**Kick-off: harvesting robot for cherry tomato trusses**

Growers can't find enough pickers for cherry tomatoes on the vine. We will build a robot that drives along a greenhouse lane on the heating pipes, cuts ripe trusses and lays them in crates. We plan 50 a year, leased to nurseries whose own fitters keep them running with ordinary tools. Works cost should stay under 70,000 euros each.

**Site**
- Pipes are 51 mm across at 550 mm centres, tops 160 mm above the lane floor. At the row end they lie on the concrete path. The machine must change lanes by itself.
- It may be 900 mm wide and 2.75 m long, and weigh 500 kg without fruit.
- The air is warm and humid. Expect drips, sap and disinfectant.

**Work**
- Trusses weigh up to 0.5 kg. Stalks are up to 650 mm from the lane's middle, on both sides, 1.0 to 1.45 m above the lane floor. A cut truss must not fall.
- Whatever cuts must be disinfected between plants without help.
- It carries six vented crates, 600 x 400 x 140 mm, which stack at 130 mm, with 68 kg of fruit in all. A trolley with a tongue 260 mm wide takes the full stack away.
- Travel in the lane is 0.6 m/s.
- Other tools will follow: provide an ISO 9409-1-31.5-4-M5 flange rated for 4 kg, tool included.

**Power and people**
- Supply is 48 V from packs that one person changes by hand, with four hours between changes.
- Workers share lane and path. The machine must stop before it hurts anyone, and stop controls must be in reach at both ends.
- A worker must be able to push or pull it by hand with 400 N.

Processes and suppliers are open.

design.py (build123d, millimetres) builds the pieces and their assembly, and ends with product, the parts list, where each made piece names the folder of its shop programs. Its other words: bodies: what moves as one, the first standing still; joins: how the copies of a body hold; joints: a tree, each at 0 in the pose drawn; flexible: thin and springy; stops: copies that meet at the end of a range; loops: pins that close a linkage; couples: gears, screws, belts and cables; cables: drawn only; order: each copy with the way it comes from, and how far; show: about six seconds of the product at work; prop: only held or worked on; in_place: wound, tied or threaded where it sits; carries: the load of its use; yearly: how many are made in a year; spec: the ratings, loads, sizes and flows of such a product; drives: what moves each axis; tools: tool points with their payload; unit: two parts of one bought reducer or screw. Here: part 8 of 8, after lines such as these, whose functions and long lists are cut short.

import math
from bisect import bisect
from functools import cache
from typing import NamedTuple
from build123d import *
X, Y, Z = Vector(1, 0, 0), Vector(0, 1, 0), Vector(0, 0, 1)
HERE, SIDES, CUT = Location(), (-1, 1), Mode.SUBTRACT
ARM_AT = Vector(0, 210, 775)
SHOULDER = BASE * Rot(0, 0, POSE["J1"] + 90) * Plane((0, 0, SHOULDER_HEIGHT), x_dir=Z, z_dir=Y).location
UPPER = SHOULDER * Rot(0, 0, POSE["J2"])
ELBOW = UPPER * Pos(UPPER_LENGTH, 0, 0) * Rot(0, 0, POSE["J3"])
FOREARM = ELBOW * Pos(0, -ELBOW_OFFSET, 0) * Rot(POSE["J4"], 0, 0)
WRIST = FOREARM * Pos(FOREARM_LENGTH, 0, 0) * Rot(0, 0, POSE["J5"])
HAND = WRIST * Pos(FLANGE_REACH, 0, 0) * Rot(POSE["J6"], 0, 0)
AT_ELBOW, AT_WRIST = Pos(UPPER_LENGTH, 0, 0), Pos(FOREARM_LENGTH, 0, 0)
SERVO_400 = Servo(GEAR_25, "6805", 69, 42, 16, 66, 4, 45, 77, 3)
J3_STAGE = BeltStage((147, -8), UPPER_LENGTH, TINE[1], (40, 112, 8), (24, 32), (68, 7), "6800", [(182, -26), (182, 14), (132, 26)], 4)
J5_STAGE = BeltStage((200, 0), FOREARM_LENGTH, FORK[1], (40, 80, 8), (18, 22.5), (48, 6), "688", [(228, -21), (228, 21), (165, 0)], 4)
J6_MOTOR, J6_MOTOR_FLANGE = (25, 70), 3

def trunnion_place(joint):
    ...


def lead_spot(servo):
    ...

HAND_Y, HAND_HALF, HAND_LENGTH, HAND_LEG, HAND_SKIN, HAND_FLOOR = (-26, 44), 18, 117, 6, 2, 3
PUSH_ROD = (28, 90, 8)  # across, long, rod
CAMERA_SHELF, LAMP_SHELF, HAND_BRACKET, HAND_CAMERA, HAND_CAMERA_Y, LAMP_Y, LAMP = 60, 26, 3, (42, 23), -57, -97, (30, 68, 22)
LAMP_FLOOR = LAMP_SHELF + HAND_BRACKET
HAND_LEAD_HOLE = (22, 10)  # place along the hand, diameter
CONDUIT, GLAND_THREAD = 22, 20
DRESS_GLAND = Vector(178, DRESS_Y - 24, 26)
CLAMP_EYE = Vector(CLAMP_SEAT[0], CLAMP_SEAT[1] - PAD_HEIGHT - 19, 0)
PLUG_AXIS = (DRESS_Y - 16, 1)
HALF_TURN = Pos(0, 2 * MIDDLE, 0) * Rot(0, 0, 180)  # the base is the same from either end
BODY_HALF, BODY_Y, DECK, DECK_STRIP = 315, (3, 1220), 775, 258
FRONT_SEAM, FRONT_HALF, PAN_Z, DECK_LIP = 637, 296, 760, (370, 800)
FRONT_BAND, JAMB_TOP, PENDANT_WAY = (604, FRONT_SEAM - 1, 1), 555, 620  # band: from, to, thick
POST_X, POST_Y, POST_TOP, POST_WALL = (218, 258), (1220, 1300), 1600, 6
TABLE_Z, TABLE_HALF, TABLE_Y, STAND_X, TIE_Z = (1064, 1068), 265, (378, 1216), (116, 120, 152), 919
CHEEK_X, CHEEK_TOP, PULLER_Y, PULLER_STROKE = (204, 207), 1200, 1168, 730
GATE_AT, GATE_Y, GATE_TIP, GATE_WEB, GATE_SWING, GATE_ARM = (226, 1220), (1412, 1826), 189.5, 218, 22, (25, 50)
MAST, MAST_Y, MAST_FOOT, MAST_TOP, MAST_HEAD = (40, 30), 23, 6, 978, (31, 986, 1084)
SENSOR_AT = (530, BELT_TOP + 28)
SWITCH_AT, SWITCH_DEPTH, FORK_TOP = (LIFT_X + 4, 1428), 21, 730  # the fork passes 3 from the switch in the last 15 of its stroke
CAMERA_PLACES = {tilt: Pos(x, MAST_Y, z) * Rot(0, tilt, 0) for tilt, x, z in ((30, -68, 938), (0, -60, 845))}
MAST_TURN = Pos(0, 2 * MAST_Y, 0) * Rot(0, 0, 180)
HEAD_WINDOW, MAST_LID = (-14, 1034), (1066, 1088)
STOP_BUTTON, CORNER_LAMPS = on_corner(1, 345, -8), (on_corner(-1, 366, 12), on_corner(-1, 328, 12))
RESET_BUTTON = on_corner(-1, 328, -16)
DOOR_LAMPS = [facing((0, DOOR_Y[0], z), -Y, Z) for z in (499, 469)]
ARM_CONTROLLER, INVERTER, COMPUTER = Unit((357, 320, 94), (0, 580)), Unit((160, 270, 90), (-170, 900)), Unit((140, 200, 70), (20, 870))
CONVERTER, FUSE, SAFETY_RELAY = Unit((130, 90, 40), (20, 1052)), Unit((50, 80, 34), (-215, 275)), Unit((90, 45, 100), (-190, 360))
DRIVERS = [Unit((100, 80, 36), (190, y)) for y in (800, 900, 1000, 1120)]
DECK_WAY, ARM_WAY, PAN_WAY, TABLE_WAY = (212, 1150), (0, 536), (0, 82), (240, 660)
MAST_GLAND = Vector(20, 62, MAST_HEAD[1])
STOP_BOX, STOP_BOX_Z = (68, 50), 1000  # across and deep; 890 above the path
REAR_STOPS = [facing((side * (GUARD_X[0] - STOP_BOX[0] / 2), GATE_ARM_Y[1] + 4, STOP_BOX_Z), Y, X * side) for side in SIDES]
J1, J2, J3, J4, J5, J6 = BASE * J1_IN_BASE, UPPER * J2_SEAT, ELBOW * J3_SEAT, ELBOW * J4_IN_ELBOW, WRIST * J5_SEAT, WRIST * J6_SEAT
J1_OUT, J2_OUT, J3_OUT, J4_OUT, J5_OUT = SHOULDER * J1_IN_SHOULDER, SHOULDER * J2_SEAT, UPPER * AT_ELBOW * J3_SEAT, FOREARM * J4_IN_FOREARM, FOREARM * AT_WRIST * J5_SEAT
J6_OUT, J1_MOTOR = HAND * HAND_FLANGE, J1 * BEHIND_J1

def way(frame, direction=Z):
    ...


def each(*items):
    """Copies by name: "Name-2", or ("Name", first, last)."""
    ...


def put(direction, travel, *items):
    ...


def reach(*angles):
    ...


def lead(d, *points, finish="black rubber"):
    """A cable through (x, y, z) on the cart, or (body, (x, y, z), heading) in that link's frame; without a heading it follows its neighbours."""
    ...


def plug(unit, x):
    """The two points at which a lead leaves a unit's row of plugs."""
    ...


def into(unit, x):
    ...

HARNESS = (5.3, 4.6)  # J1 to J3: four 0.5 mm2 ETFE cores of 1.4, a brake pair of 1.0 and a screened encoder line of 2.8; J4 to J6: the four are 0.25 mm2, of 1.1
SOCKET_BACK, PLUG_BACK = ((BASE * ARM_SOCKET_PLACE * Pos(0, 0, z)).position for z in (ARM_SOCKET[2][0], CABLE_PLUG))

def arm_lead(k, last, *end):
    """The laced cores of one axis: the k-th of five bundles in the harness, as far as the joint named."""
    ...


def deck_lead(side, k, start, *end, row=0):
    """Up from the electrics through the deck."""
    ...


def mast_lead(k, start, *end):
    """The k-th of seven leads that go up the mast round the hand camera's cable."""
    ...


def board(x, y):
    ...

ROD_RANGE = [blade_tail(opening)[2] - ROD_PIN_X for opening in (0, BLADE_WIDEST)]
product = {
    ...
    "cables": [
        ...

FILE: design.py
        *[deck_lead(side, 1, [*plug(SAFETY_RELAY, 35 + 3 * side), (side * 120, 760, 660)], (side * 272, 1178, 1020), ("cart", (side * 273, 1187, 1095), Z), ("cart", (side * 270, 1240, 1178), Y), ("cart", (side * 270, 1790, 1178), Y),
                    ("cart", (side * 268, REAR_STOPS[0].position.Y - 25, STOP_BOX_Z + STOP_BOX[0] / 2), -Z), row=1) for side in SIDES],  # the stop boxes
        deck_lead(-1, 0, board(0, -35), (-240, 720, 990), ("cart", (-TABLE_WAY[0], TABLE_WAY[1], TABLE_Z[1]), Z), ("cart", (-CHEEK_X[1] - 6, SENSOR_AT[0] + 18, SENSOR_AT[1]), -Y)),
        deck_lead(1, 2, board(20, -35), (276, 1160, 1020), ("cart", (276, 1160, 1200), Z), (270, 1200, 1250), ("cart", (270, 1240, 1254), Y), (268, 1300, 1380), ("cart", (SWITCH_AT[0] + 5, POST_Y[1] + 6, SWITCH_AT[1]), -X)),
        # inside the arm
        *[lead(d, *plug(ARM_CONTROLLER, 2 * x), (x, 470, 640), *[("cart", (x, ARM_WAY[1], z), Z) for z in (DECK - 30, PLUG_BACK.Z)], ("cart", (x, ARM_WAY[1] - 60, PLUG_BACK.Z + 60), -Y),
               (x, PLUG_BACK.Y + 52, PLUG_BACK.Z + 30), ("cart", (x, PLUG_BACK.Y, PLUG_BACK.Z), -Y)) for d, x in ((17, -6.5), (13, 8.5))],  # motors and brakes, encoders
        lead(HARNESS[0], ("cart", tuple(SOCKET_BACK - X * 20), -Y), (-24, ARM_AT.Y + 44, DECK + 60), ("cart", tuple((J1_MOTOR * Pos(lead_spot(SERVO_400) - Z * 14)).position), Z)),
        arm_lead(0, "J2", ("upper arm", (50, -20, -37)), ("upper arm", (44, -35, -27)), ("upper arm", (24, -23, -25), Y - X)),
        arm_lead(1, "J3", ("upper arm", (J3_STAGE.at[0] - 20, J3_STAGE.at[1], -25), X)),
        arm_lead(2, "J4", ("elbow", (30, -10, -20)), ("elbow", (62, -10, -19), X)),
        arm_lead(3, "J5", ("forearm", (J5_STAGE.at[0] - 20, 0, 4), X)),
        arm_lead(4, "J6", ("wrist", (0, 0, -J6_MOTOR[0] / 2), Z)),
        # to the mast, and outside the arm to the hand
        lead(9, *plug(COMPUTER, 20), (30, 420, 660), (0, 250, 640), (0, 110, 675), ("cart", (*PAN_WAY, PAN_Z), Z), (10, 64, 880), ("cart", tuple(MAST_GLAND - Z * 12), Z)),
        *[mast_lead(k, start, (10 + dx, 64, 880), ("cart", tuple(MAST_GLAND + Vector(dx, 0, -12)), Z)) for k, start, dx in ((5, plug(DRIVERS[3], 38), -5), (6, [*board(30, 35), (130, 440, 620)], 5))],  # scissors, hand's light
        # the conduit's first loop is 600 long, and lets J1 turn to either end; its slack stands forward, over the mast
        lead(CONDUIT, ("cart", tuple(MAST_GLAND + Z * 8), Z), ("cart", tuple(MAST_GLAND + Z * 30), Z), ("cart", (39, 79, 1108), Vector(0.4, -0.05, 0.9)), ("cart", (68, 6, 1168), -Y), ("cart", (52, -69, 1221), Vector(-0.3, -0.3, 0.9)),
             ("upper arm", (273, -23, -138), Vector(-0.45, -0.85, 0.2)), ("upper arm", tuple(CLAMP_EYE - Z * 22), Z), ("upper arm", tuple(CLAMP_EYE + Z * 22), Z),
             ("upper arm", (100, -75, 160)), ("upper arm", (60, 20, 260)), ("forearm", (200, 95, 220)), ("forearm", (195, -45, 120)), ("forearm", tuple(DRESS_GLAND + Z * 10), -Z)),
        lead(17, ("forearm", (222, *PLUG_AXIS), X), ("forearm", (275, -60, 25)), ("forearm", (285, -25, 75)), ("forearm", (245, 50, 115)), ("forearm", (265, 135, 120)), ("hand", (10, 70, 105)),
             ("hand", (0, -25, 75)), ("hand", (8, -62, 16), -Z), finish="#4d5c60 rubber"),  # its loop gives a turn round the wrist either way
        lead(6, ("hand", (8, -62, 16), -Z), ("hand", (12, -52, -8)), ("hand", (HAND_LEAD_HOLE[0], HAND_Y[0], 0), Y), ("hand", (HAND_LENGTH - PUSH_ROD[1], -4, 0), X)),
        lead(6, ("hand", (8, -62, 16), -Z), ("hand", (10, -70, -22)), ("hand", (45, -56, -34), X), ("hand", (73, HAND_CAMERA_Y, -21), Z)),
        lead(4, ("hand", (8, -62, 16), -Z), ("hand", (4, -88, 0)), ("hand", (8, -100, 22)), ("hand", (LAMP_FLOOR + 4, LAMP_Y, 27), X)),
        *[mast_lead(k, plug(COMPUTER, -30 + 6 * k), (x / 2, 66, z - 60), ("cart", (x, MAST_Y + 13, z), -Y)) for k, x, z in ((0, 72, 880), (1, 66, 965), (2, -72, 880), (3, -66, 965))],
        mast_lead(4, plug(COMPUTER, -6), (-8, 62, 900), (-14, 58, 1010), ("cart", (HEAD_WINDOW[0], 39, HEAD_WINDOW[1]), -Y), (-17, 22, 1018), ("cart", (1.5, 25, 1002), X)),
        # the pendant's lead and straps
        lead(7, ("cart", (-72, -372, 709), -Z), (-100, -360, 660), (-108, -335, 590), (-95, -300, 500), (-35, -262, 455), (40, -240, 490), (72, -222, 580), (48, -190, 662), (10, -70, 634), ("cart", (0, 0, PENDANT_WAY), Y),
             (-60, 120, 622), (-110, 380, 640), *into(ARM_CONTROLLER, -110), finish="#cfc8b0 rubber"),
        lead(18, (-107, -345, 625), (-108, -333, 575)),
        *[lead(12, (side * 132, -372, 842), (side * 146, -372, 770), (side * 146, -372, 712), (side * 118, -372, 708)) for side in SIDES],
    ],
    # The lift's and the conveyor's belts are open lengths whose ends meet in their clamps, and the arm's belts are slipped over the pulleys; all are drawn closed and in place
    "order": [
        {"put": each(("Pipe trestle", 1, 3))},
        put(Z, 60, ("Heating pipe", 1, 2)),
        {"group": "driving base", "steps": [
            {"put": each("Chassis side-1")},
            put(-X, 60, ("Cross tube", 1, 3)),
            put(-X, 60, "Chassis side-2"),
            put(-Y, 60, "Chassis end-1"),
            put(Y, 60, "Chassis end-2"),
            put(-Y, 60, "Drive hanger-1"),
            put(Y, 60, "Tail end-1"),
            put(-Y, 60, "Swing lug-1"),
            put(Y, 60, "Swing lug-2"),
            put(X, 12, "Weld nut M10-1"),
            put(X, 12, "Weld nut M10-2"),
            put(-X, 12, "Weld nut M10-3"),
            put(-X, 12, "Weld nut M10-4"),
            put(X, 12, "Weld nut M10-5"),
            put(X, 12, "Weld nut M10-6"),
            put(-X, 12, "Weld nut M10-7"),
            put(-X, 12, "Weld nut M10-8"),
            put(X, 12, "Weld nut M10-9"),
            put(X, 12, "Weld nut M10-10"),
            put(-X, 12, "Weld nut M10-11"),
            put(-X, 12, "Weld nut M10-12"),
            put(Z, 14, ("Rivet nut M6", 1, 6)),
            put(-Y, 14, ("Rivet nut M6", 7, 9)),
            put(Y, 14, ("Rivet nut M6", 10, 12)),
            {"group": "swing axle", "steps": [
                {"put": each("Swing beam-1")},
                put(-X, 60, "Swing plate-1"),
                put(X, 60, "Swing plate-2"),
                put(Y, 50, "Swing boss-1"),
                put(-Y, 25, "Swing bush-1"),
                put(Y, 25, "Swing bush-2"),
                put(Y, 50, "Sleeve 16x40-1"),
                put(X, 90, "Wheel gearmotor-1", "Wheel gearmotor shaft-1"),
                put(-X, 90, "Wheel gearmotor-2", "Wheel gearmotor shaft-2"),
                put(-X, 20, ("Button screw M6x16", 1, 4)),
                put(X, 20, ("Button screw M6x16", 5, 8)),
            ]},
            put(-Z, 170, "@swing axle"),
            put(Y, 70, "Cap screw M10x65-1"),
            put(-Y, 20, "Nut M10-1"),
            put(X, 90, "Wheel gearmotor-3", "Wheel gearmotor shaft-3"),
            put(-X, 90, "Wheel gearmotor-4", "Wheel gearmotor shaft-4"),
            put(-X, 20, ("Button screw M6x16", 9, 12)),
            put(X, 20, ("Button screw M6x16", 13, 16)),
            put(-X, 70, "Mecanum wheel left-1"),
            put(X, 70, "Mecanum wheel left-2"),
            put(X, 70, "Mecanum wheel right-1"),
            put(-X, 70, "Mecanum wheel right-2"),
            {"group": "front axle", "steps": [
                {"put": each("Axle-1")},
                put(X, 160, "Rail roller-1"),
                put(-X, 160, "Rail roller-2"),
                put(Y, 60, ("Roller pin", 1, 2)),
            ]},
            put(-Z, 120, "@front axle"),
            put(-X, 45, "Axle bearing housing-1", "Axle bearing insert-1"),
            put(X, 45, "Axle bearing housing-2", "Axle bearing insert-2"),
            put(-X, 29, ("Cap screw M10x25", 1, 2)),
            put(X, 29, ("Cap screw M10x25", 3, 4)),
            {"group": "rear axle", "steps": [
                {"put": each("Axle-2")},
                put(-X, 430, "Travel gearmotor-1", "Travel gearmotor output-1"),
                put(X, 160, "Rail roller-3"),
                put(-X, 160, "Rail roller-4"),
                put(Y, 60, ("Roller pin", 3, 4)),
            ]},
            put(-Z, 120, "@rear axle"),
            put(-X, 45, "Axle bearing housing-3", "Axle bearing insert-3"),
            put(X, 45, "Axle bearing housing-4", "Axle bearing insert-4"),
            put(-X, 29, ("Cap screw M10x25", 5, 6)),
            put(X, 29, ("Cap screw M10x25", 7, 8)),
            put(-X, 69, ("Cap screw M6x65", 1, 4)),
            {"group": "lift drive", "steps": [
                {"put": each("Lift shaft-1")},
                put(X, 300, "Lift gearmotor-1", "Lift gearmotor output-1"),
                put(-X, 135, "Lift pulley-1"),
                put(X, 135, "Lift pulley-2"),
            ]},
            put(Z, 130, "@lift drive"),
            put(-X, 45, "Axle bearing housing-5", "Axle bearing insert-5"),
            put(X, 45, "Axle bearing housing-6", "Axle bearing insert-6"),
            put(-X, 29, ("Cap screw M10x25", 9, 10)),
            put(X, 29, ("Cap screw M10x25", 11, 12)),
            put(X, 69, ("Cap screw M6x65", 5, 8)),
            put(-X, 60, "Laser scanner-1"),
            put(X, 60, "Laser scanner-2"),
            put(X, 18, ("Cap screw M5x14", 1, 2)),
            put(-X, 18, ("Cap screw M5x14", 3, 4)),
            put(-X, 30, ("Sill stay", 1, 2)),
            put(X, 30, ("Sill stay", 3, 4)),
            put(X, 20, ("Cap screw M5x16", 1, 2)),
            put(-X, 20, ("Cap screw M5x16", 3, 4)),
        ]},
        put(Z, 300, "@driving base"),
        {"group": "body frame", "steps": [
            {"put": each("Floor plate-1")},
            put(Z, 60, ("Battery tray", 1, 2)),
            put(Z, 60, ("Pedestal leg", 1, 2)),
            put(Z, 60, ("Pedestal rail", 1, 2)),
            put(Z, 60, "Pedestal top-1"),
            put(Z, 60, ("Upright", 1, 4)),
            put(-Y, 60, "Tiller rail-1"),
            put(Z, 60, "Front rail-1"),
            put(Z, 60, "Rear rail-1"),
            put(Z, 60, ("Top rail", 1, 2)),
            put(Z, 60, "Middle rail-1"),
            put(Y, 60, ("Post foot", 1, 2)),
            put(X, 14, ("Rivet nut M5", 1, 6)),
            put(-X, 14, ("Rivet nut M5", 7, 12)),
            put(-Y, 14, ("Rivet nut M5", 13, 18)),
            put(Y, 14, ("Rivet nut M5", 19, 20)),
            put(Z, 14, ("Rivet nut M6", 13, 16)),
            put(-Y, 14, ("Rivet nut M6", 17, 20)),
            put(Z, 14, "Rivet nut M5-21"),
            put(Z, 14, ("Rivet nut M6", 21, 22)),
            put(Z, 14, ("Rivet nut M5", 22, 23)),
            put(Z, 14, ("Rivet nut M5", 24, 31)),
        ]},
        put(Z, 80, "@body frame"),
        put(Z, 20, ("Button screw M6x16", 17, 22)),
        put(Z, 12, ("Grommet 36", 1, 4)),
        put(Z, 12, "Grommet 16-1"),
        put(Z, 130, "Arm controller-1"),
        put(Z, 150, ("Button screw M4x6", 1, 2)),
        put(Z, 130, "Inverter-1"),
        put(Z, 150, ("Button screw M4x6", 3, 4)),
        put(Z, 130, "Vision computer-1"),
        put(Z, 150, ("Button screw M4x6", 5, 6)),
        put(Z, 130, "Converter-1"),
        put(Z, 150, ("Button screw M4x6", 7, 8)),
        put(Z, 130, ("Contactor", 1, 2)),
        put(Z, 150, ("Button screw M4x6", 9, 12)),
        put(Z, 130, "Main fuse-1"),
        put(Z, 150, ("Button screw M4x6", 13, 14)),
        put(Z, 130, "Branch fuses-1"),
        put(Z, 150, ("Button screw M4x6", 15, 16)),
        put(Z, 130, "Safety relay-1"),
        put(Z, 150, ("Button screw M4x6", 17, 18)),
        put(Z, 130, "Battery combiner-1"),
        put(Z, 150, ("Button screw M4x6", 19, 20)),
        put(Z, 130, "Precharge unit-1"),
        put(Z, 150, ("Button screw M4x6", 21, 22)),
        put(Z, 130, "Encoder battery-1"),
        put(Z, 150, ("Button screw M4x6", 23, 24)),
        put(Z, 60, ("Motor driver", 1, 4)),
        put(Z, 10, ("Button screw M4x6", 25, 32)),
        put(Z, 20, "Earth bar-1"),
        put(Z, 14, ("Cap screw M4x10", 1, 2)),
        put(Z, 20, ("Standoff", 1, 4)),
        put(Z, 60, "Interface board-1"),
        put(Z, 10, ("Button screw M3x6", 1, 4)),
        put(Z, 60, ("Battery socket", 1, 2)),
        put(Z, 14, ("Cap screw M4x10", 3, 4)),
        put(Z, 14, ("Cap screw M4x10", 5, 6)),
        put(Y, 80, "Back panel-1"),
        put(Y, 16, ("Button screw M5x12", 1, 2)),
        put(Z, 10, ("Button screw M4x6", 33, 34)),
        {"group": "left post", "steps": [
            {"put": each("Post left-1")},
            put(Y, 40, "Lift rail-1", ("Lift block", 1, 2)),
            put(Y, 18, ("Cap screw M4x14", 1, 9)),
            put(X, 60, "Idler plate-1"),
            put(X, 12, ("Button screw M5x8", 1, 2)),
            put(-X, 50, "Idler axle-1", "Lift idler-1"),
            put(X, 16, "Button screw M6x12-1"),
            put(-X, 60, "Idler plate-2"),
            put(-X, 12, ("Button screw M5x8", 3, 4)),
            put(-X, 16, "Button screw M6x12-2"),
            put(Z, 140, "Idler hood-1"),
            put(X, 54, "Cap screw M4x50-1"),
            put(-X, 10, "Nut M4-1"),
        ]},
        put(Y, 120, "@left post"),
        put(-X, 18, ("Cap screw M6x14", 1, 6)),
        {"group": "right post", "steps": [
            {"put": each("Post right-1")},
            put(Y, 40, "Lift rail-2", ("Lift block", 3, 4)),
            put(Y, 18, ("Cap screw M4x14", 10, 18)),
            put(X, 60, "Idler plate-3"),
            put(X, 12, ("Button screw M5x8", 5, 6)),
            put(-X, 50, "Idler axle-2", "Lift idler-2"),
            put(X, 16, "Button screw M6x12-3"),
            put(-X, 60, "Idler plate-4"),
            put(-X, 12, ("Button screw M5x8", 7, 8)),
            put(-X, 16, "Button screw M6x12-4"),
            put(Z, 140, "Idler hood-2"),
            put(X, 54, "Cap screw M4x50-2"),
            put(-X, 10, "Nut M4-2"),
            put(Y, 60, "Lift end switch-1"),
            put(Y, 24, ("Cap screw M3x20", 1, 2)),
        ]},
        put(Y, 120, "@right post"),
        put(X, 18, ("Cap screw M6x14", 7, 12)),
        {"group": "carriage", "steps": [
            {"put": each("Lift tray-1")},
            put(-X, 60, "Fork left-1"),
            put(X, 60, "Fork right-1"),
            put(Z, 15, ("Centring cone", 1, 8)),
        ]},
        put(Y, 200, "@carriage"),
        put(Y, 10, ("Washer M4", 1, 16)),
        put(Y, 14, ("Cap screw M4x8", 1, 16)),
        put(Y, 60, ("Lift belt clamp", 1, 2)),
        put(Y, 29, ("Cap screw M4x25", 1, 8)),
        {"put": each(("Lift belt", 1, 2)), "in_place": "threaded"},
        put(-Y, 60, "Guard plate-1"),
        put(-Y, 12, ("Button screw M5x8", 9, 12)),
        put(-Y, 40, ("Battery jamb", 1, 2)),
        {"group": "lower front", "steps": [
            {"put": each("Lower front-1")},
            put(-Y, 20, "Front band-1"),
        ]},
        put(-Y, 40, "@lower front"),
        put(-Y, 16, ("Button screw M5x12", 15, 20)),
        put(-Y, 12, "Grommet 24-1"),
        put(Y, 75, "Main switch-1"),
        put(-Y, 14, ("Button screw M4x10", 1, 2)),
        {"group": "upper front", "steps": [
            {"put": each("Upper front-1")},
            put(-Y, 10, "Front lip-1"),
        ]},
        put(-Y, 60, "@upper front"),
        put(-Y, 20, ("Button screw M6x16", 23, 26)),
        {"group": "tiller", "steps": [
            {"put": each("Tiller plate-1")},
            put(-Y, 60, "Tiller-1"),
            put(Z, 60, "Tiller head-1"),
        ]},
        put(-Y, 40, "@tiller"),
        put(-Y, 64, ("Button screw M8x60", 1, 6)),
        put(Y, 55, ("Sleeve 12x37", 1, 6)),
        put(Y, 20, ("Nut M8", 1, 6)),
        put(Z, 60, "Arm pan-1"),
        put(Z, 16, "Button screw M5x12-21"),
        put(Z, 20, "Pedestal seal-1"),
        put(Z, 32, "Drain-1"),
        put(Z, 12, "Cable entry 24-1"),
        put(X, 80, "Side panel-1"),
        put(-X, 80, "Side panel-2"),
        put(X, 60, "Filter fan-1"),
        put(-X, 30, "Filter louvre-1"),
        put(X, 16, ("Button screw M5x12", 3, 8)),
        put(-X, 16, ("Button screw M5x12", 9, 14)),
        put(Z, 60, "Deck-1"),
        put(-Y, 14, ("Button screw M4x10", 3, 4)),
        put(Y, 10, ("Nut M4", 3, 4)),
        put(Z, 12, ("Cable entry 36", 1, 3)),
        put(Z, 14, ("Rivet nut M4", 1, 3)),
        put(Z, 14, ("Rivet nut M4", 4, 6)),
        {"group": "stands", "steps": [
            {"put": each("Conveyor stand-1")},
            put(-X, 60, ("Tie rod", 1, 2)),
            put(X, 20, ("Cap screw M6x16", 1, 2)),
            put(-X, 60, "Conveyor stand-2"),
            put(-X, 20, ("Cap screw M6x16", 3, 4)),
        ]},
        put(Z, 60, "@stands"),
        put(Z, 24, ("Button screw M6x20", 1, 4)),
        {"group": "conveyor", "steps": [
            {"put": each("Conveyor table-1")},
            put(Z, 12, ("Grommet 24", 2, 3)),
            put(Z, 30, "Puller rail-1", "Puller block-1"),
            put(Z, 14, ("Cap screw M3x10", 1, 5)),
            put(Z, 60, "Conveyor cheek left-1"),
            put(Z, 60, "Conveyor cheek right-1"),
            put(Z, 12, ("Button screw M4x8", 7, 12)),
            put(-X, 14, ("Rivet nut M6", 23, 26)),
            put(X, 14, ("Rivet nut M6", 27, 28)),
            {"group": "conveyor drive", "steps": [
                {"put": each("Conveyor drive shaft-1")},
                put(-X, 120, "Conveyor pulley-1"),
                put(X, 120, "Conveyor pulley-2"),
            ]},
            put(-Y, 60, "@conveyor drive"),
            {"group": "conveyor return", "steps": [
                {"put": each("Conveyor return shaft-1")},
                put(-X, 120, "Conveyor pulley-3"),
                put(X, 120, "Conveyor pulley-4"),
            ]},
            put(Y, 60, "@conveyor return"),
            put(-X, 45, "Conveyor bearing housing-1", "Conveyor bearing insert-1"),
            put(-X, 45, "Conveyor bearing housing-2", "Conveyor bearing insert-2"),
            put(X, 45, "Conveyor bearing housing-3", "Conveyor bearing insert-3"),
            put(-X, 22, ("Cap screw M6x18", 1, 4)),
            put(X, 22, ("Cap screw M6x18", 5, 6)),
            put(X, 50, "Conveyor gearmotor-1", "Conveyor gearmotor output-1"),
            put(X, 39, ("Cap screw M3x35", 1, 4)),
        ]},
        put(Z, 60, "@conveyor"),
        put(Z, 12, ("Button screw M4x8", 1, 6)),
        put(Z, 90, ("Belt bed", 1, 2)),
        put(-X, 20, ("Button screw M5x16", 1, 3)),
        put(X, 20, ("Button screw M5x16", 4, 6)),
        {"put": each(("Conveyor belt", 1, 2)), "in_place": "threaded"},
        put(Z, 60, "Puller spacer-1"),
        put(Z, 60, "Puller-1"),
        put(Z, 10, ("Washer M3", 1, 4)),
        put(Z, 59, ("Cap screw M3x55", 1, 4)),
        put(X, 30, "Puller clamp-1"),
        put(-X, 30, "Puller clamp-2"),
        put(Z, 14, ("Button screw M4x10", 5, 8)),
        {"group": "stop plate", "steps": [
            {"put": each("Stop plate-1")},
            put(-X, 14, ("Rivet nut M4", 7, 8)),
            put(X, 14, ("Rivet nut M4", 9, 10)),
        ]},
        put(-Y, 60, "@stop plate"),
        put(-X, 16, ("Button screw M4x12", 1, 2)),
        put(X, 16, ("Button screw M4x12", 3, 4)),
        put(-X, 30, "Crate sensor-1"),
        put(-X, 20, ("Cap screw M3x16", 1, 2)),
        put(-X, 60, "Gate arm left-1"),
        put(X, 14, ("Rivet nut M5", 32, 35)),
        put(-Y, 12, "Arm plug-1"),
        put(Y, 12, "Arm plug-2"),
        put(-X, 30, ("Sleeve 10x22", 1, 4)),
        put(Z, 10, ("Deck seal", 1, 2)),
        {"put": each(("Sleeve 8x2", 1, 3)), "path": [[0, 0, 6], [-100, 0, 0]]},
        {"put": each(("Sleeve 8x2", 4, 6)), "path": [[0, 0, 6], [100, 0, 0]]},
        put(-X, 60, "Side cover left-1"),
        put(-X, 39, ("Button screw M6x35", 1, 4)),
        {"put": each(("Button screw M4x12", 5, 7)), "path": [[0, 0, 45], [0, -900, 0]]},
        {"group": "left gate", "steps": [
            {"put": each("Gate shaft-1")},
            put(Y, 70, "Gate rib-1"),
            put(-Y, 70, "Gate rib-2"),
            put(X, 60, "Gate left-1"),
            put(X, 40, "Gate tooth-1"),
            {"group": "left lug 1", "steps": [
                {"put": each("Gate lug-1")},
                put(Y, 10, "Gate bush-1"),
            ]},
            put(-Y, 60, "@left lug 1"),
            {"group": "left lug 2", "steps": [
                {"put": each("Gate lug-2")},
                put(-Y, 10, "Gate bush-2"),
            ]},
            put(Y, 60, "@left lug 2"),
        ]},
        put(X, 60, "@left gate"),
        put(X, 18, ("Button screw M5x14", 1, 4)),
        put(Y, 60, "Gate gearmotor-1", "Gate gearmotor output-1"),
        put(Y, 39, ("Cap screw M3x35", 5, 8)),
        put(X, 60, "Gate arm right-1"),
        put(-X, 14, ("Rivet nut M5", 36, 39)),
        put(-Y, 12, "Arm plug-3"),
        put(Y, 12, "Arm plug-4"),
        put(X, 30, ("Sleeve 10x22", 5, 8)),
        put(X, 60, "Side cover right-1"),
        put(Z, 16, ("Cap screw M5x12", 1, 8)),
        put(X, 39, ("Button screw M6x35", 5, 8)),
        {"put": each(("Button screw M4x12", 8, 10)), "path": [[0, 0, 45], [0, -900, 0]]},
        {"group": "right gate", "steps": [
            {"put": each("Gate shaft-2")},
            put(-Y, 70, "Gate rib-3"),
            put(Y, 70, "Gate rib-4"),
            put(-X, 60, "Gate right-1"),
            put(-X, 40, "Gate tooth-2"),
            {"group": "right lug 1", "steps": [
                {"put": each("Gate lug-3")},
                put(Y, 10, "Gate bush-3"),
            ]},
            put(-Y, 60, "@right lug 1"),
            {"group": "right lug 2", "steps": [
                {"put": each("Gate lug-4")},
                put(-Y, 10, "Gate bush-4"),
            ]},
            put(Y, 60, "@right lug 2"),
        ]},
        put(-X, 60, "@right gate"),
        put(-X, 18, ("Button screw M5x14", 5, 8)),
        put(Y, 60, "Gate gearmotor-2", "Gate gearmotor output-2"),
        put(Y, 39, ("Cap screw M3x35", 9, 12)),
        {"group": "cup", "steps": [
            {"put": each("Cup holder-1")},
            put(Z, 120, "Disinfectant cup-1"),
        ]},
        put(Z, 30, "@cup"),
        put(Z, 18, ("Button screw M5x14", 9, 10)),
        {"group": "arm", "steps": [
            {"put": each("Arm base-1")},
            put(Y, 50, "Arm connector-1"),
            put(Y, 14, ("Cap screw M4x10", 7, 10)),

            {"group": "J1 cartridge", "steps": [
                {"put": each("Motor housing 400 W-1")},
                put(-Z, 40, "Bearing 6805 inner ring-1", "Bearing 6805 outer ring-1"),
                put(-Z, 30, "Stator 400 W-1"),
                {"group": "J1 rotor", "steps": [
                    {"put": each("Rotor shaft 400 W-1")},
                    put(-Z, 50, "Rotor 400 W-1"),
                ]},
                put(-Z, 60, "@J1 rotor"),
                {"group": "J1 cap", "steps": [
                    {"put": each("Motor cap 400 W-1")},
                    put(way(J1), 20, "Wave washer 6805-1"),
                    put(Z, 20, "Bearing 6805 inner ring-2", "Bearing 6805 outer ring-2"),
                ]},
                put(-Z, 40, "@J1 cap"),
                {"group": "J1 reducer", "steps": [
                    {"put": each("Reducer 32 case-1", "Reducer 32 output-1", "Wave generator 32-1")},
                    put(way(J1), 110, "Cable sleeve 400 W-1"),
                    put(way(J1, -Z), 90, "V-ring 18-1"),
                ]},
                put(way(J1), 100, "@J1 reducer"),
                put(-Z, 54, ("Cap screw M4x45", 1, 4)),
                put(-Z, 25, "Brake 400 W-1", "Brake disc 400 W-1"),
                put(-Z, 20, "Encoder 400 W-1", "Encoder disc 400 W-1"),
                put(-Z, 22, ("Cap screw M3x18", 1, 3)),
            ]},
            put(Z, 100, "@J1 cartridge"),
            put(Z, 18, ("Cap screw M5x16", 5, 12)),
            put(Z, 30, "Shoulder-1"),
            put(Z, 20, "Dowel 5x14-1"),
            put(Z, 22, ("Cap screw M6x20", 1, 8)),
            put(Z, 40, "Blanking plug 74-1"),
            {"group": "upper arm", "steps": [
                {"put": each("Upper arm-1")},
                put(way(UPPER, -Z), 20, "Bearing 6808 inner ring-1", "Bearing 6808 outer ring-1"),
                {"group": "J2 cartridge", "steps": [
                    {"put": each("Motor housing 400 W-2")},
                    put(way(J2, -Z), 40, "Bearing 6805 inner ring-3", "Bearing 6805 outer ring-3"),
                    put(way(J2, -Z), 30, "Stator 400 W-2"),
                    {"group": "J2 rotor", "steps": [
                        {"put": each("Rotor shaft 400 W-2")},
                        put(way(J2, -Z), 50, "Rotor 400 W-2"),
                        put(way(J2), 10, "Blanking plug 19-1"),
                    ]},
                    put(way(J2, -Z), 60, "@J2 rotor"),
                    {"group": "J2 cap", "steps": [
                        {"put": each("Motor cap 400 W-2")},
                        put(way(J2), 20, "Wave washer 6805-2"),
                        put(way(J2), 20, "Bearing 6805 inner ring-4", "Bearing 6805 outer ring-4"),
                    ]},
                    put(way(J2, -Z), 40, "@J2 cap"),
                    put(way(J2), 30, "Reducer 25 case-1", "Reducer 25 output-1", "Wave generator 25-1"),
                    put(way(J2, -Z), 54, ("Cap screw M4x45", 5, 8)),
                    put(way(J2, -Z), 25, "Brake 400 W-2", "Brake disc 400 W-2"),
                    put(way(J2, -Z), 20, "Encoder 400 W-2", "Encoder disc 400 W-2"),
                    put(way(J2, -Z), 22, ("Cap screw M3x18", 4, 6)),
                    put(way(J2, -Z), 15, "Encoder cover-1"),
                    put(way(J2, -Z), 10, ("Cap screw M2.5x6", 1, 3)),
                ]},
                put(way(J2), 100, "@J2 cartridge"),
                put(way(J2), 18, ("Cap screw M4x14", 19, 26)),
            ]},
            put(Z, 150, "@upper arm"),
            put(way(J2), 35, "J2 pilot-1"),
            put(way(J2), 20, "Dowel 4x28-1"),
            put(way(J2_OUT), 24, ("Cap screw M5x25", 1, 8)),
            put(way(SHOULDER, -Z), 30, "J2 trunnion-1"),
            put(way(SHOULDER * trunnion_place("J2")), 14, ("Cap screw M4x10", 11, 14)),
            put(way(SHOULDER, -Z), 30, "J2 cable bush-1"),
            {"group": "elbow", "steps": [
                {"put": each("Elbow-1")},
                put(way(ELBOW, -Z), 20, "Bearing 6805 inner ring-5", "Bearing 6805 outer ring-5"),
                put(way(J3), 35, "Reducer 20 case-1", "Reducer 20 output-1", "Wave generator 20-1"),
                put(way(J3), 14, ("Cap screw M3x10", 6, 13)),
                {"group": "J4 cartridge", "steps": [
                    {"put": each("Motor housing 100 W-1")},
                    put(way(J4, -Z), 40, "Bearing 6803 inner ring-1", "Bearing 6803 outer ring-1"),
                    put(way(J4, -Z), 30, "Stator 100 W-1"),
                    {"group": "J4 rotor", "steps": [
                        {"put": each("Rotor shaft 100 W-1")},
                        put(way(J4, -Z), 50, "Rotor 100 W-1"),
                    ]},
                    put(way(J4, -Z), 60, "@J4 rotor"),
                    {"group": "J4 cap", "steps": [
                        {"put": each("Motor cap 100 W-1")},
                        put(way(J4), 20, "Wave washer 6803-1"),
                        put(way(J4), 20, "Bearing 6803 inner ring-2", "Bearing 6803 outer ring-2"),
                    ]},
                    put(way(J4, -Z), 40, "@J4 cap"),
                    {"group": "J4 reducer", "steps": [
                        {"put": each("Reducer 17 case-1", "Reducer 17 output-1", "Wave generator 17-1")},
                        put(way(J4), 110, "Cable sleeve 100 W-1"),
                        put(way(J4, -Z), 90, "V-ring 13-1"),
                    ]},
                    put(way(J4), 100, "@J4 reducer"),
                    put(way(J4, -Z), 44, ("Cap screw M3x40", 1, 4)),
                    put(way(J4, -Z), 25, "Brake 100 W-1", "Brake disc 100 W-1"),
                    put(way(J4, -Z), 20, "Encoder 100 W-1", "Encoder disc 100 W-1"),
                    put(way(J4, -Z), 22, ("Cap screw M2.5x18", 1, 3)),
                ]},
                put(way(J4), 90, "@J4 cartridge"),
                put(way(J4), 16, ("Cap screw M3x12", 1, 6)),
                put(way(ELBOW, -Y), 15, "Service plug-1"),
                put(way(ELBOW, -X), 20, "Elbow gasket-1"),
                put(way(ELBOW, -X), 20, "Elbow cover-1"),
                put(way(ELBOW, -X), 12, ("Cap screw M3x8", 1, 4)),
            ]},
            put(way(UPPER, X + Y / 2), 200, "@elbow"),
            {"group": "J3 input", "steps": [
                {"put": each("J3 input housing-1")},
                put(way(J3, -Z), 10, "Bearing 6800 inner ring-1", "Bearing 6800 outer ring-1"),
                put(way(J3), 10, "Bearing 6800 inner ring-2", "Bearing 6800 outer ring-2"),
                put(way(J3, -Z), 40, "J3 input shaft-1"),
                put(way(J3, -Z), 20, "Dowel 3x10-1"),
            ]},
            put(way(J3), 45, "@J3 input"),
            put(way(J3), 50, "Button screw M4x45-1"),
            put(way(J3), 20, "Dowel 3x20-1"),
            put(way(J3_OUT), 18, ("Cap screw M4x20", 1, 8)),
            put(way(UPPER, -Z), 30, "J3 trunnion-1"),
            put(way(UPPER * AT_ELBOW * trunnion_place("J3")), 14, ("Cap screw M4x10", 15, 18)),
            put(way(UPPER, -Z), 30, "J3 cable bush-1"),
            {"group": "J3 motor", "steps": [
                {"put": each("J3 motor-1", "J3 motor shaft-1")},
                put(way(UPPER), 25, "J3 motor plate-1"),
                put(way(UPPER), 12, ("Button screw M4x8", 13, 16)),
            ]},
            put(way(UPPER), 120, "@J3 motor"),
            put(way(UPPER), 12, ("Button screw M4x8", 17, 19)),
            put(way(UPPER), 20, "J3 motor pulley-1"),
            put(way(UPPER), 20, "J3 input pulley-1"),
            put(way(UPPER, Y), 20, ("Set screw M3x4", 1, 2)),
            {"put": each("J3 belt-1"), "in_place": "wound"},
            put(way(J4), 30, "Forearm-1"),
            put(way(J4), 20, "Dowel 3x12-1"),
            put(way(J4_OUT), 18, ("Cap screw M4x14", 27, 32)),
            put(way(FOREARM, X), 20, "Blanking plug 48-1"),
            {"group": "wrist", "steps": [
                {"put": each("Wrist-1")},
                put(way(WRIST, -Z), 20, "Bearing 6802 inner ring-1", "Bearing 6802 outer ring-1"),
                put(way(J5), 25, "Reducer 14 case-1", "Reducer 14 output-1", "Wave generator 14-1"),
                put(way(J5), 12, ("Cap screw M2.5x8", 1, 6)),
                {"group": "J6 cartridge", "steps": [
                    {"put": each("Reducer 11 case-1", "Reducer 11 output-1", "Wave generator 11-1")},
                    put(way(J6, -Z), 20, "J6 motor-1", "J6 motor shaft-1"),
                    put(Z, 10, ("Cap screw M2x6", 1, 4)),
                ]},
                put(way(J6), 110, "@J6 cartridge"),
                put(-Z, 12, ("Cap screw M2x8", 1, 4)),
                put(way(J6), 15, "Dowel 3x8-1"),
                put(way(J6), 20, "Tool flange-1"),
                put(-Z, 12, ("Cap screw M3x8", 5, 8)),
            ]},
            put(way(FOREARM, X), 110, "@wrist"),
            {"group": "J5 input", "steps": [
                {"put": each("J5 input housing-1")},
                put(way(J5, -Z), 10, "Bearing 688 inner ring-1", "Bearing 688 outer ring-1"),
                put(way(J5), 10, "Bearing 688 inner ring-2", "Bearing 688 outer ring-2"),
                put(way(J5, -Z), 40, "J5 input shaft-1"),
                put(way(J5, -Z), 20, "Dowel 2x6-1"),
            ]},
            put(way(J5), 45, "@J5 input"),
            put(way(J5), 50, "Button screw M3x35-1"),
            put(way(J5), 20, "Dowel 3x20-2"),
            put(way(J5_OUT), 14, ("Button screw M3x14", 1, 6)),
            put(way(FOREARM, -Z), 30, "J5 trunnion-1"),
            put(way(FOREARM * AT_WRIST * trunnion_place("J5")), 12, ("Cap screw M3x8", 9, 12)),
            put(way(FOREARM, -Z), 30, "J5 cable bush-1"),
            {"group": "J5 motor", "steps": [
                {"put": each("J5 motor-1", "J5 motor shaft-1")},
                put(way(FOREARM), 25, "J5 motor plate-1"),
                put(way(FOREARM), 12, ("Button screw M4x8", 20, 23)),
            ]},
            put(way(FOREARM), 120, "@J5 motor"),
            put(way(FOREARM), 12, ("Button screw M4x8", 24, 26)),
            put(way(FOREARM), 20, "J5 motor pulley-1"),
            put(way(FOREARM), 20, "J5 input pulley-1"),
            put(way(FOREARM, Y), 20, ("Set screw M3x4", 3, 4)),
            {"put": each("J5 belt-1"), "in_place": "wound"},
            put(way(SHOULDER), 30, "Shoulder gasket-1"),
            put(way(SHOULDER, -Z), 30, "Shoulder gasket-2"),
            put(way(SHOULDER), 30, "Shoulder cover drive side-1"),
            put(way(SHOULDER), 16, ("Cap screw M3x12", 7, 11)),
            put(way(SHOULDER), 15, "Service plug-2"),
            put(way(SHOULDER, -Z), 30, "Shoulder cover cable side-1"),
            put(way(SHOULDER, -Z), 16, ("Cap screw M3x12", 12, 16)),
            put(way(SHOULDER, -Z), 15, "Service plug-3"),
            put(way(UPPER), 30, "Upper arm gasket-1"),
            put(way(UPPER, -Z), 30, "Upper arm gasket-2"),
            put(way(UPPER), 30, "Upper arm cover belt side-1"),
            put(way(UPPER), 16, ("Cap screw M3x12", 17, 24)),
            put(way(UPPER, -Z), 30, "Upper arm cover cable side-1"),
            put(way(UPPER, -Z), 16, ("Cap screw M3x12", 25, 32)),
            put(way(FOREARM), 30, "Forearm gasket-1"),
            put(way(FOREARM, -Z), 30, "Forearm gasket-2"),
            put(way(FOREARM), 30, "Forearm cover belt side-1"),
            put(way(FOREARM), 16, ("Cap screw M3x12", 33, 37)),
            put(way(FOREARM, -Z), 30, "Forearm cover cable side-1"),
            put(way(FOREARM, -Z), 16, ("Cap screw M3x12", 38, 42)),
            put(way(UPPER, -Y), 20, "Conduit clamp-1"),
            put(way(UPPER, -Y), 14, ("Cap screw M4x10", 19, 20)),
            put(way(FOREARM, -Y), 20, "Dress plate-1"),
            put(way(FOREARM), 20, "Conduit gland-1"),
            put(way(FOREARM, -Z), 20, "Gland nut-1"),
            put(way(FOREARM, -Y), 50, "Hand connector-1"),
            put(way(FOREARM, -Y), 14, ("Button screw M4x10", 9, 10)),
            put(way(HAND, X), 15, "Dowel 5x12-1"),
            put(way(HAND, X), 20, "Hand frame-1"),
            put(-Z, 18, ("Cap screw M5x14", 5, 8)),
            {"group": "scissor drive", "steps": [
                {"put": each("Push rod actuator-1", "Push rod-1")},
                put(way(HAND, X), 60, "Hand floor-1"),
                put(way(HAND, X), 60, "Nose-1"),
                put(-Z, 29, ("Cap screw M3x25", 1, 4)),
                {"group": "scissors", "steps": [
                    {"put": each("Blade carrier-1")},
                    {"group": "blade 1", "steps": [
                        {"put": each("Blade-1")},
                        put(way(HAND, Y), 15, "Grip pad-1"),
                        put(way(HAND, Y), 15, ("Sleeve 5x5", 1, 2)),
                        put(way(HAND, Y), 15, "Pad plate-1"),
                        put(way(HAND, Y), 20, ("Button screw M3x10", 1, 2)),
                    ]},
                    put(way(HAND, -Y), 20, "@blade 1"),
                    {"group": "blade 2", "steps": [
                        {"put": each("Blade-2")},
                        put(way(HAND, Y), 10, "Blade link-1"),
                        put(way(HAND, Y), 10, "Link screw-1"),
                        put(way(HAND, Y), 15, "Pad spacer-1"),
                        put(way(HAND, Y), 15, "Grip pad-2"),
                        put(way(HAND, Y), 15, ("Sleeve 5x5", 3, 4)),
                        put(way(HAND, Y), 15, "Pad plate-2"),
                        put(way(HAND, Y), 20, ("Button screw M3x14", 7, 8)),
                    ]},
                    put(way(HAND, -Y), 20, "@blade 2"),
                    put(way(HAND, -Y), 10, "Blade link-2"),
                    put(way(HAND, -Y), 10, "Link screw-2"),
                    put(way(HAND, -Y), 15, "Pivot screw-1"),
                ]},
                put(way(HAND, X), 50, "@scissors"),
                put(way(HAND, Y), 18, ("Button screw M3x14", 9, 12)),
                put(way(HAND, Y), 30, "Rod screw-1"),
            ]},
            put(way(HAND, X), 110, "@scissor drive"),
            put(-Z, 12, ("Button screw M3x8", 1, 4)),
            put(way(HAND, -Z), 15, "Hand side-1"),
            put(way(HAND, Z), 15, "Hand side-2"),
            put(way(HAND, -Z), 10, ("Button screw M3x6", 5, 8)),
            put(way(HAND), 10, ("Button screw M3x6", 9, 12)),
            put(way(HAND, -Y), 15, "Hand bracket-1"),
            put(way(HAND, -Y), 12, ("Button screw M3x8", 5, 6)),
            put(way(HAND, X), 15, "Hand camera-1"),
            put(Z, 10, ("Button screw M3x6", 13, 14)),
            put(way(HAND, X), 15, "Lamp hood-1"),
            put(way(HAND, X), 25, "Lamp board-1"),
            put(-Z, 14, ("Button screw M3x10", 3, 4)),
            put(way(HAND, X), 10, "Lamp window-1"),
        ]},
        put(Z, 200, "@arm"),
        {"put": each(("Cap screw M10x30", 1, 2)), "path": [[0, 0, 36], [-400, 0, 0]]},
        {"put": each(("Cap screw M10x30", 3, 4)), "path": [[0, 0, 36], [400, 0, 0]]},
        put(Y, 25, "Arm cable plug-1"),
        {"group": "mast", "steps": [
            {"put": each("Mast foot-1")},
            put(Z, 60, "Mast-1"),
            put(Z, 60, "Mast cap-1"),
            put(Z, 60, "Mast head-1"),
            put(-Y, 14, ("Rivet nut M4", 11, 12)),
            put(Y, 14, ("Rivet nut M4", 13, 14)),
            put(-Y, 14, ("Rivet nut M4", 15, 16)),
            put(Y, 14, ("Rivet nut M4", 17, 18)),
            put(-Y, 50, "Depth camera-1"),
            put(Y, 9, ("Button screw M3x5", 1, 2)),
            put(Z, 30, "Mast lid-1"),
            put(-X, 9, ("Button screw M3x5", 11, 12)),
            put(X, 9, ("Button screw M3x5", 13, 14)),
            put(Z, 20, "Conduit gland-2"),
            put(-Z, 20, "Gland nut-2"),
        ]},
        put(Z, 30, "@mast"),
        put(Z, 24, ("Cap screw M6x20", 9, 10)),
        {"group": "upper camera 1", "steps": [
            {"put": each("Upper camera bracket-1")},
            put(way(CAMERA_PLACES[30], -X), 15, "Depth camera-2"),
            put(way(CAMERA_PLACES[30], X), 9, ("Button screw M3x5", 3, 4)),
        ]},
        put(-X, 50, "@upper camera 1"),
        {"group": "upper camera 2", "steps": [
            {"put": each("Upper camera bracket-2")},
            put(way(MAST_TURN * CAMERA_PLACES[30], -X), 15, "Depth camera-3"),
            put(way(MAST_TURN * CAMERA_PLACES[30], X), 9, ("Button screw M3x5", 5, 6)),
        ]},
        put(X, 50, "@upper camera 2"),
        put(-Y, 16, ("Button screw M4x12", 11, 12)),
        put(Y, 16, ("Button screw M4x12", 13, 14)),
        {"group": "lower camera 1", "steps": [
            {"put": each("Lower camera bracket-1")},
            put(way(CAMERA_PLACES[0], -X), 15, "Depth camera-4"),
            put(X, 9, ("Button screw M3x5", 7, 8)),
        ]},
        put(-X, 50, "@lower camera 1"),
        {"group": "lower camera 2", "steps": [
            {"put": each("Lower camera bracket-2")},
            put(way(MAST_TURN * CAMERA_PLACES[0], -X), 15, "Depth camera-5"),
            put(-X, 9, ("Button screw M3x5", 9, 10)),
        ]},
        put(X, 50, "@lower camera 2"),
        put(-Y, 16, ("Button screw M4x12", 15, 16)),
        put(Y, 16, ("Button screw M4x12", 17, 18)),
        put(-Y, 60, ("Door catch", 1, 2)),
        put(Z, 120, ("Cap screw M4x10", 21, 22)),
        put(Z, 120, ("Cap screw M4x10", 23, 24)),
        {"put": each(("Battery", 1, 2)), "from": -Y, "travel": 330},
        {"group": "battery hood", "steps": [
            {"put": each("Battery hood-1")},
            put(-Y, 15, "Hood seal-1"),
            put(Y, 15, "Hood seal-2"),
        ]},
        put(-Y, 200, "@battery hood"),
        put(Z, 10, ("Button screw M4x6", 51, 54)),
        {"group": "front bumper", "steps": [
            {"put": each("Bumper-1")},
            put(X, 14, ("Rivet nut M5", 40, 41)),
            put(-X, 14, ("Rivet nut M5", 42, 43)),
            put(-Z, 50, "Lane lamp right-1", "Lamp lens-1"),
            put(-Y, 14, ("Button screw M4x10", 11, 12)),
            put(-Y, 15, "Safety edge-1"),
        ]},
        put(-Y, 110, "@front bumper"),
        put(-Y, 20, ("Button screw M6x16", 27, 29)),
        {"group": "front skirt", "steps": [
            {"put": each("Skirt end-1")},
            {"group": "door", "steps": [
                {"put": each("Hinge fixed leaf-1", "Hinge moving leaf-1")},
                put(-Y, 20, "Battery door-1"),
            ]},
            put(-Y, 40, "@door"),
            put(-Y, 30, "Green lamp-1"),
            put(-Y, 30, "Yellow button-1"),
            put(way(DOOR_LAMPS[0], -Z), 25, "Button nut-1"),
            put(way(DOOR_LAMPS[1], -Z), 25, "Button nut-2"),
            put(way(STOP_BUTTON), 30, "Stop button body-1", "Stop button head-1"),
            put(way(CORNER_LAMPS[0]), 30, "Yellow button-2"),
            put(way(CORNER_LAMPS[1]), 30, "Green lamp-2"),
            put(way(STOP_BUTTON, -Z), 25, "Button nut-3"),
            put(way(CORNER_LAMPS[0], -Z), 25, "Button nut-4"),
            put(way(CORNER_LAMPS[1], -Z), 25, "Button nut-5"),
            put(way(RESET_BUTTON), 30, "Black button-1"),
            put(way(RESET_BUTTON, -Z), 25, "Button nut-9"),
        ]},
        put(-Y, 120, "@front skirt"),
        put(Z, 10, ("Button screw M4x6", 35, 36)),
        {"group": "rear bumper", "steps": [
            {"put": each("Bumper-2")},
            put(-X, 14, ("Rivet nut M5", 44, 45)),
            put(X, 14, ("Rivet nut M5", 46, 47)),
            put(-Z, 50, "Lane lamp right-2", "Lamp lens-2"),
            put(Y, 14, ("Button screw M4x10", 13, 14)),
            put(Y, 15, "Safety edge-2"),
        ]},
        put(Y, 110, "@rear bumper"),
        put(Y, 20, ("Button screw M6x16", 30, 32)),
        {"group": "rear skirt", "steps": [
            {"put": each("Skirt end-2")},
            put(way(HALF_TURN * STOP_BUTTON), 30, "Stop button body-2", "Stop button head-2"),
            put(way(HALF_TURN * CORNER_LAMPS[0]), 30, "Yellow button-3"),
            put(way(HALF_TURN * CORNER_LAMPS[1]), 30, "Green lamp-3"),
            put(way(HALF_TURN * STOP_BUTTON, -Z), 25, "Button nut-6"),
            put(way(HALF_TURN * CORNER_LAMPS[0], -Z), 25, "Button nut-7"),
            put(way(HALF_TURN * CORNER_LAMPS[1], -Z), 25, "Button nut-8"),
            put(way(HALF_TURN * RESET_BUTTON), 30, "Black button-2"),
            put(way(HALF_TURN * RESET_BUTTON, -Z), 25, "Button nut-10"),
        ]},
        put(Y, 120, "@rear skirt"),
        put(Z, 10, ("Button screw M4x6", 37, 38)),
        put(-X, 30, "Sill left-1"),
        put(X, 30, "Sill right-1"),
        put(-X, 16, ("Button screw M5x12", 22, 23), ("Button screw M5x12", 28, 31)),
        put(X, 16, ("Button screw M5x12", 24, 27), ("Button screw M5x12", 32, 33)),
        put(X, 100, "Skirt side-1"),
        put(-X, 100, "Skirt side-2"),
        put(Z, 10, ("Button screw M4x6", 39, 46)),
        put(-X, 14, ("Rivet nut M5", 48, 50)),
        put(X, 14, ("Rivet nut M5", 51, 53)),
        {"put": each("Lift guard-1"), "path": [[-10, 0, 0], [0, 0, 60], [-150, 0, 0]]},
        {"put": each("Lift guard-2"), "path": [[10, 0, 0], [0, 0, 60], [150, 0, 0]]},
        put(-X, 18, ("Button screw M5x14", 11, 13)),
        put(X, 18, ("Button screw M5x14", 14, 16)),
        put(Z, 40, ("Sleeve 10x28", 1, 4)),
        {"put": each(("Button screw M5x40", 1, 2)), "path": [[100, 0, 0], [0, 0, -150]]},
        {"put": each(("Button screw M5x40", 3, 4)), "path": [[-100, 0, 0], [0, 0, -150]]},
        put(Y, 80, "Stop box-1", "Stop box button-1"),
        put(-X, 12, ("Button screw M4x8", 27, 28)),
        put(Y, 80, "Stop box-2", "Stop box button-2"),
        put(X, 12, ("Button screw M4x8", 29, 30)),
        put(Z, 60, "Wing left-1"),
        put(Z, 10, ("Button screw M4x6", 47, 48)),
        put(Z, 60, "Wing right-1"),
        put(Z, 10, ("Button screw M4x6", 49, 50)),
        {"group": "pendant", "steps": [
            {"put": each("Pendant-1", "Pendant keypad-1", "Pendant screen-1", "Pendant stop button-1", "Pendant key switch-1")},
            put(Y, 60, "Cradle-1"),
            put(Y, 14, ("Button screw M4x10", 15, 18)),
        ]},
        put(Z, 30, "@pendant"),
        {"group": "handlebar", "steps": [
            {"put": each("Handlebar-1")},
            put(-X, 20, "Bar plug-1"),
            put(X, 20, "Bar plug-2"),
            put(-Z, 60, "Bar bracket-1"),
            put(-Z, 20, ("Cap screw M6x16", 5, 6)),
        ]},
        put(Z, 30, "@handlebar"),
        put(Z, 22, ("Cap screw M6x18", 7, 10)),
        {"put": each("Crate-1"), "path": [[0, 0, 20], [0, 700, 0]]},
        {"put": each("Crate-2"), "path": [[0, 0, 11], [0, 700, 0]]},
        {"put": each("Crate-3"), "path": [[0, 0, 11], [0, 700, 0]]},
        {"put": each("Crate-4"), "path": [[0, 0, 11], [0, 700, 0]]},
        {"put": each("Crate-5"), "path": [[0, 0, 11], [0, 700, 0]]},
        {"put": each("Crate-6"), "path": [[0, 0, 12], [0, 700, 0]]},
    ],
    "show": [
        {"move": {"scissors": ROD_RANGE[0], **reach(-143, 31, 113, 0, 36, 0)}, "seconds": 0.5},
        {"move": {"travel": -350, "front axle": 401, "conveyor": PULLER_STROKE, **reach(-143, 20, 85, 0, 75, 0)}, "seconds": 1.4},
        {"move": reach(-90, 25, 75, 25, -25, -22), "seconds": 1.0},
        {"move": {"scissors": ROD_RANGE[1]}, "seconds": 0.2},
        {"move": {"scissors": ROD_RANGE[0]}, "seconds": 0.4},
        {"move": {"left gate": GATE_SWING, "right gate": GATE_SWING, **reach(-60, -5, 60, 0, 30, 0)}, "seconds": 0.8},
        {"move": {"lift": 390, **reach(-12, 28, 52, 0, 40, 0)}, "seconds": 1.2},
        {"move": {"scissors": ROD_RANGE[1]}, "seconds": 0.4},
        {"move": {"scissors": ROD_RANGE[0]}, "seconds": 0.2},
        {"move": {"travel": 0, "front axle": 0, "lift": 0, **reach(-143, 0, 105, 0, 70, 0)}, "seconds": 1.2},
    ],
}
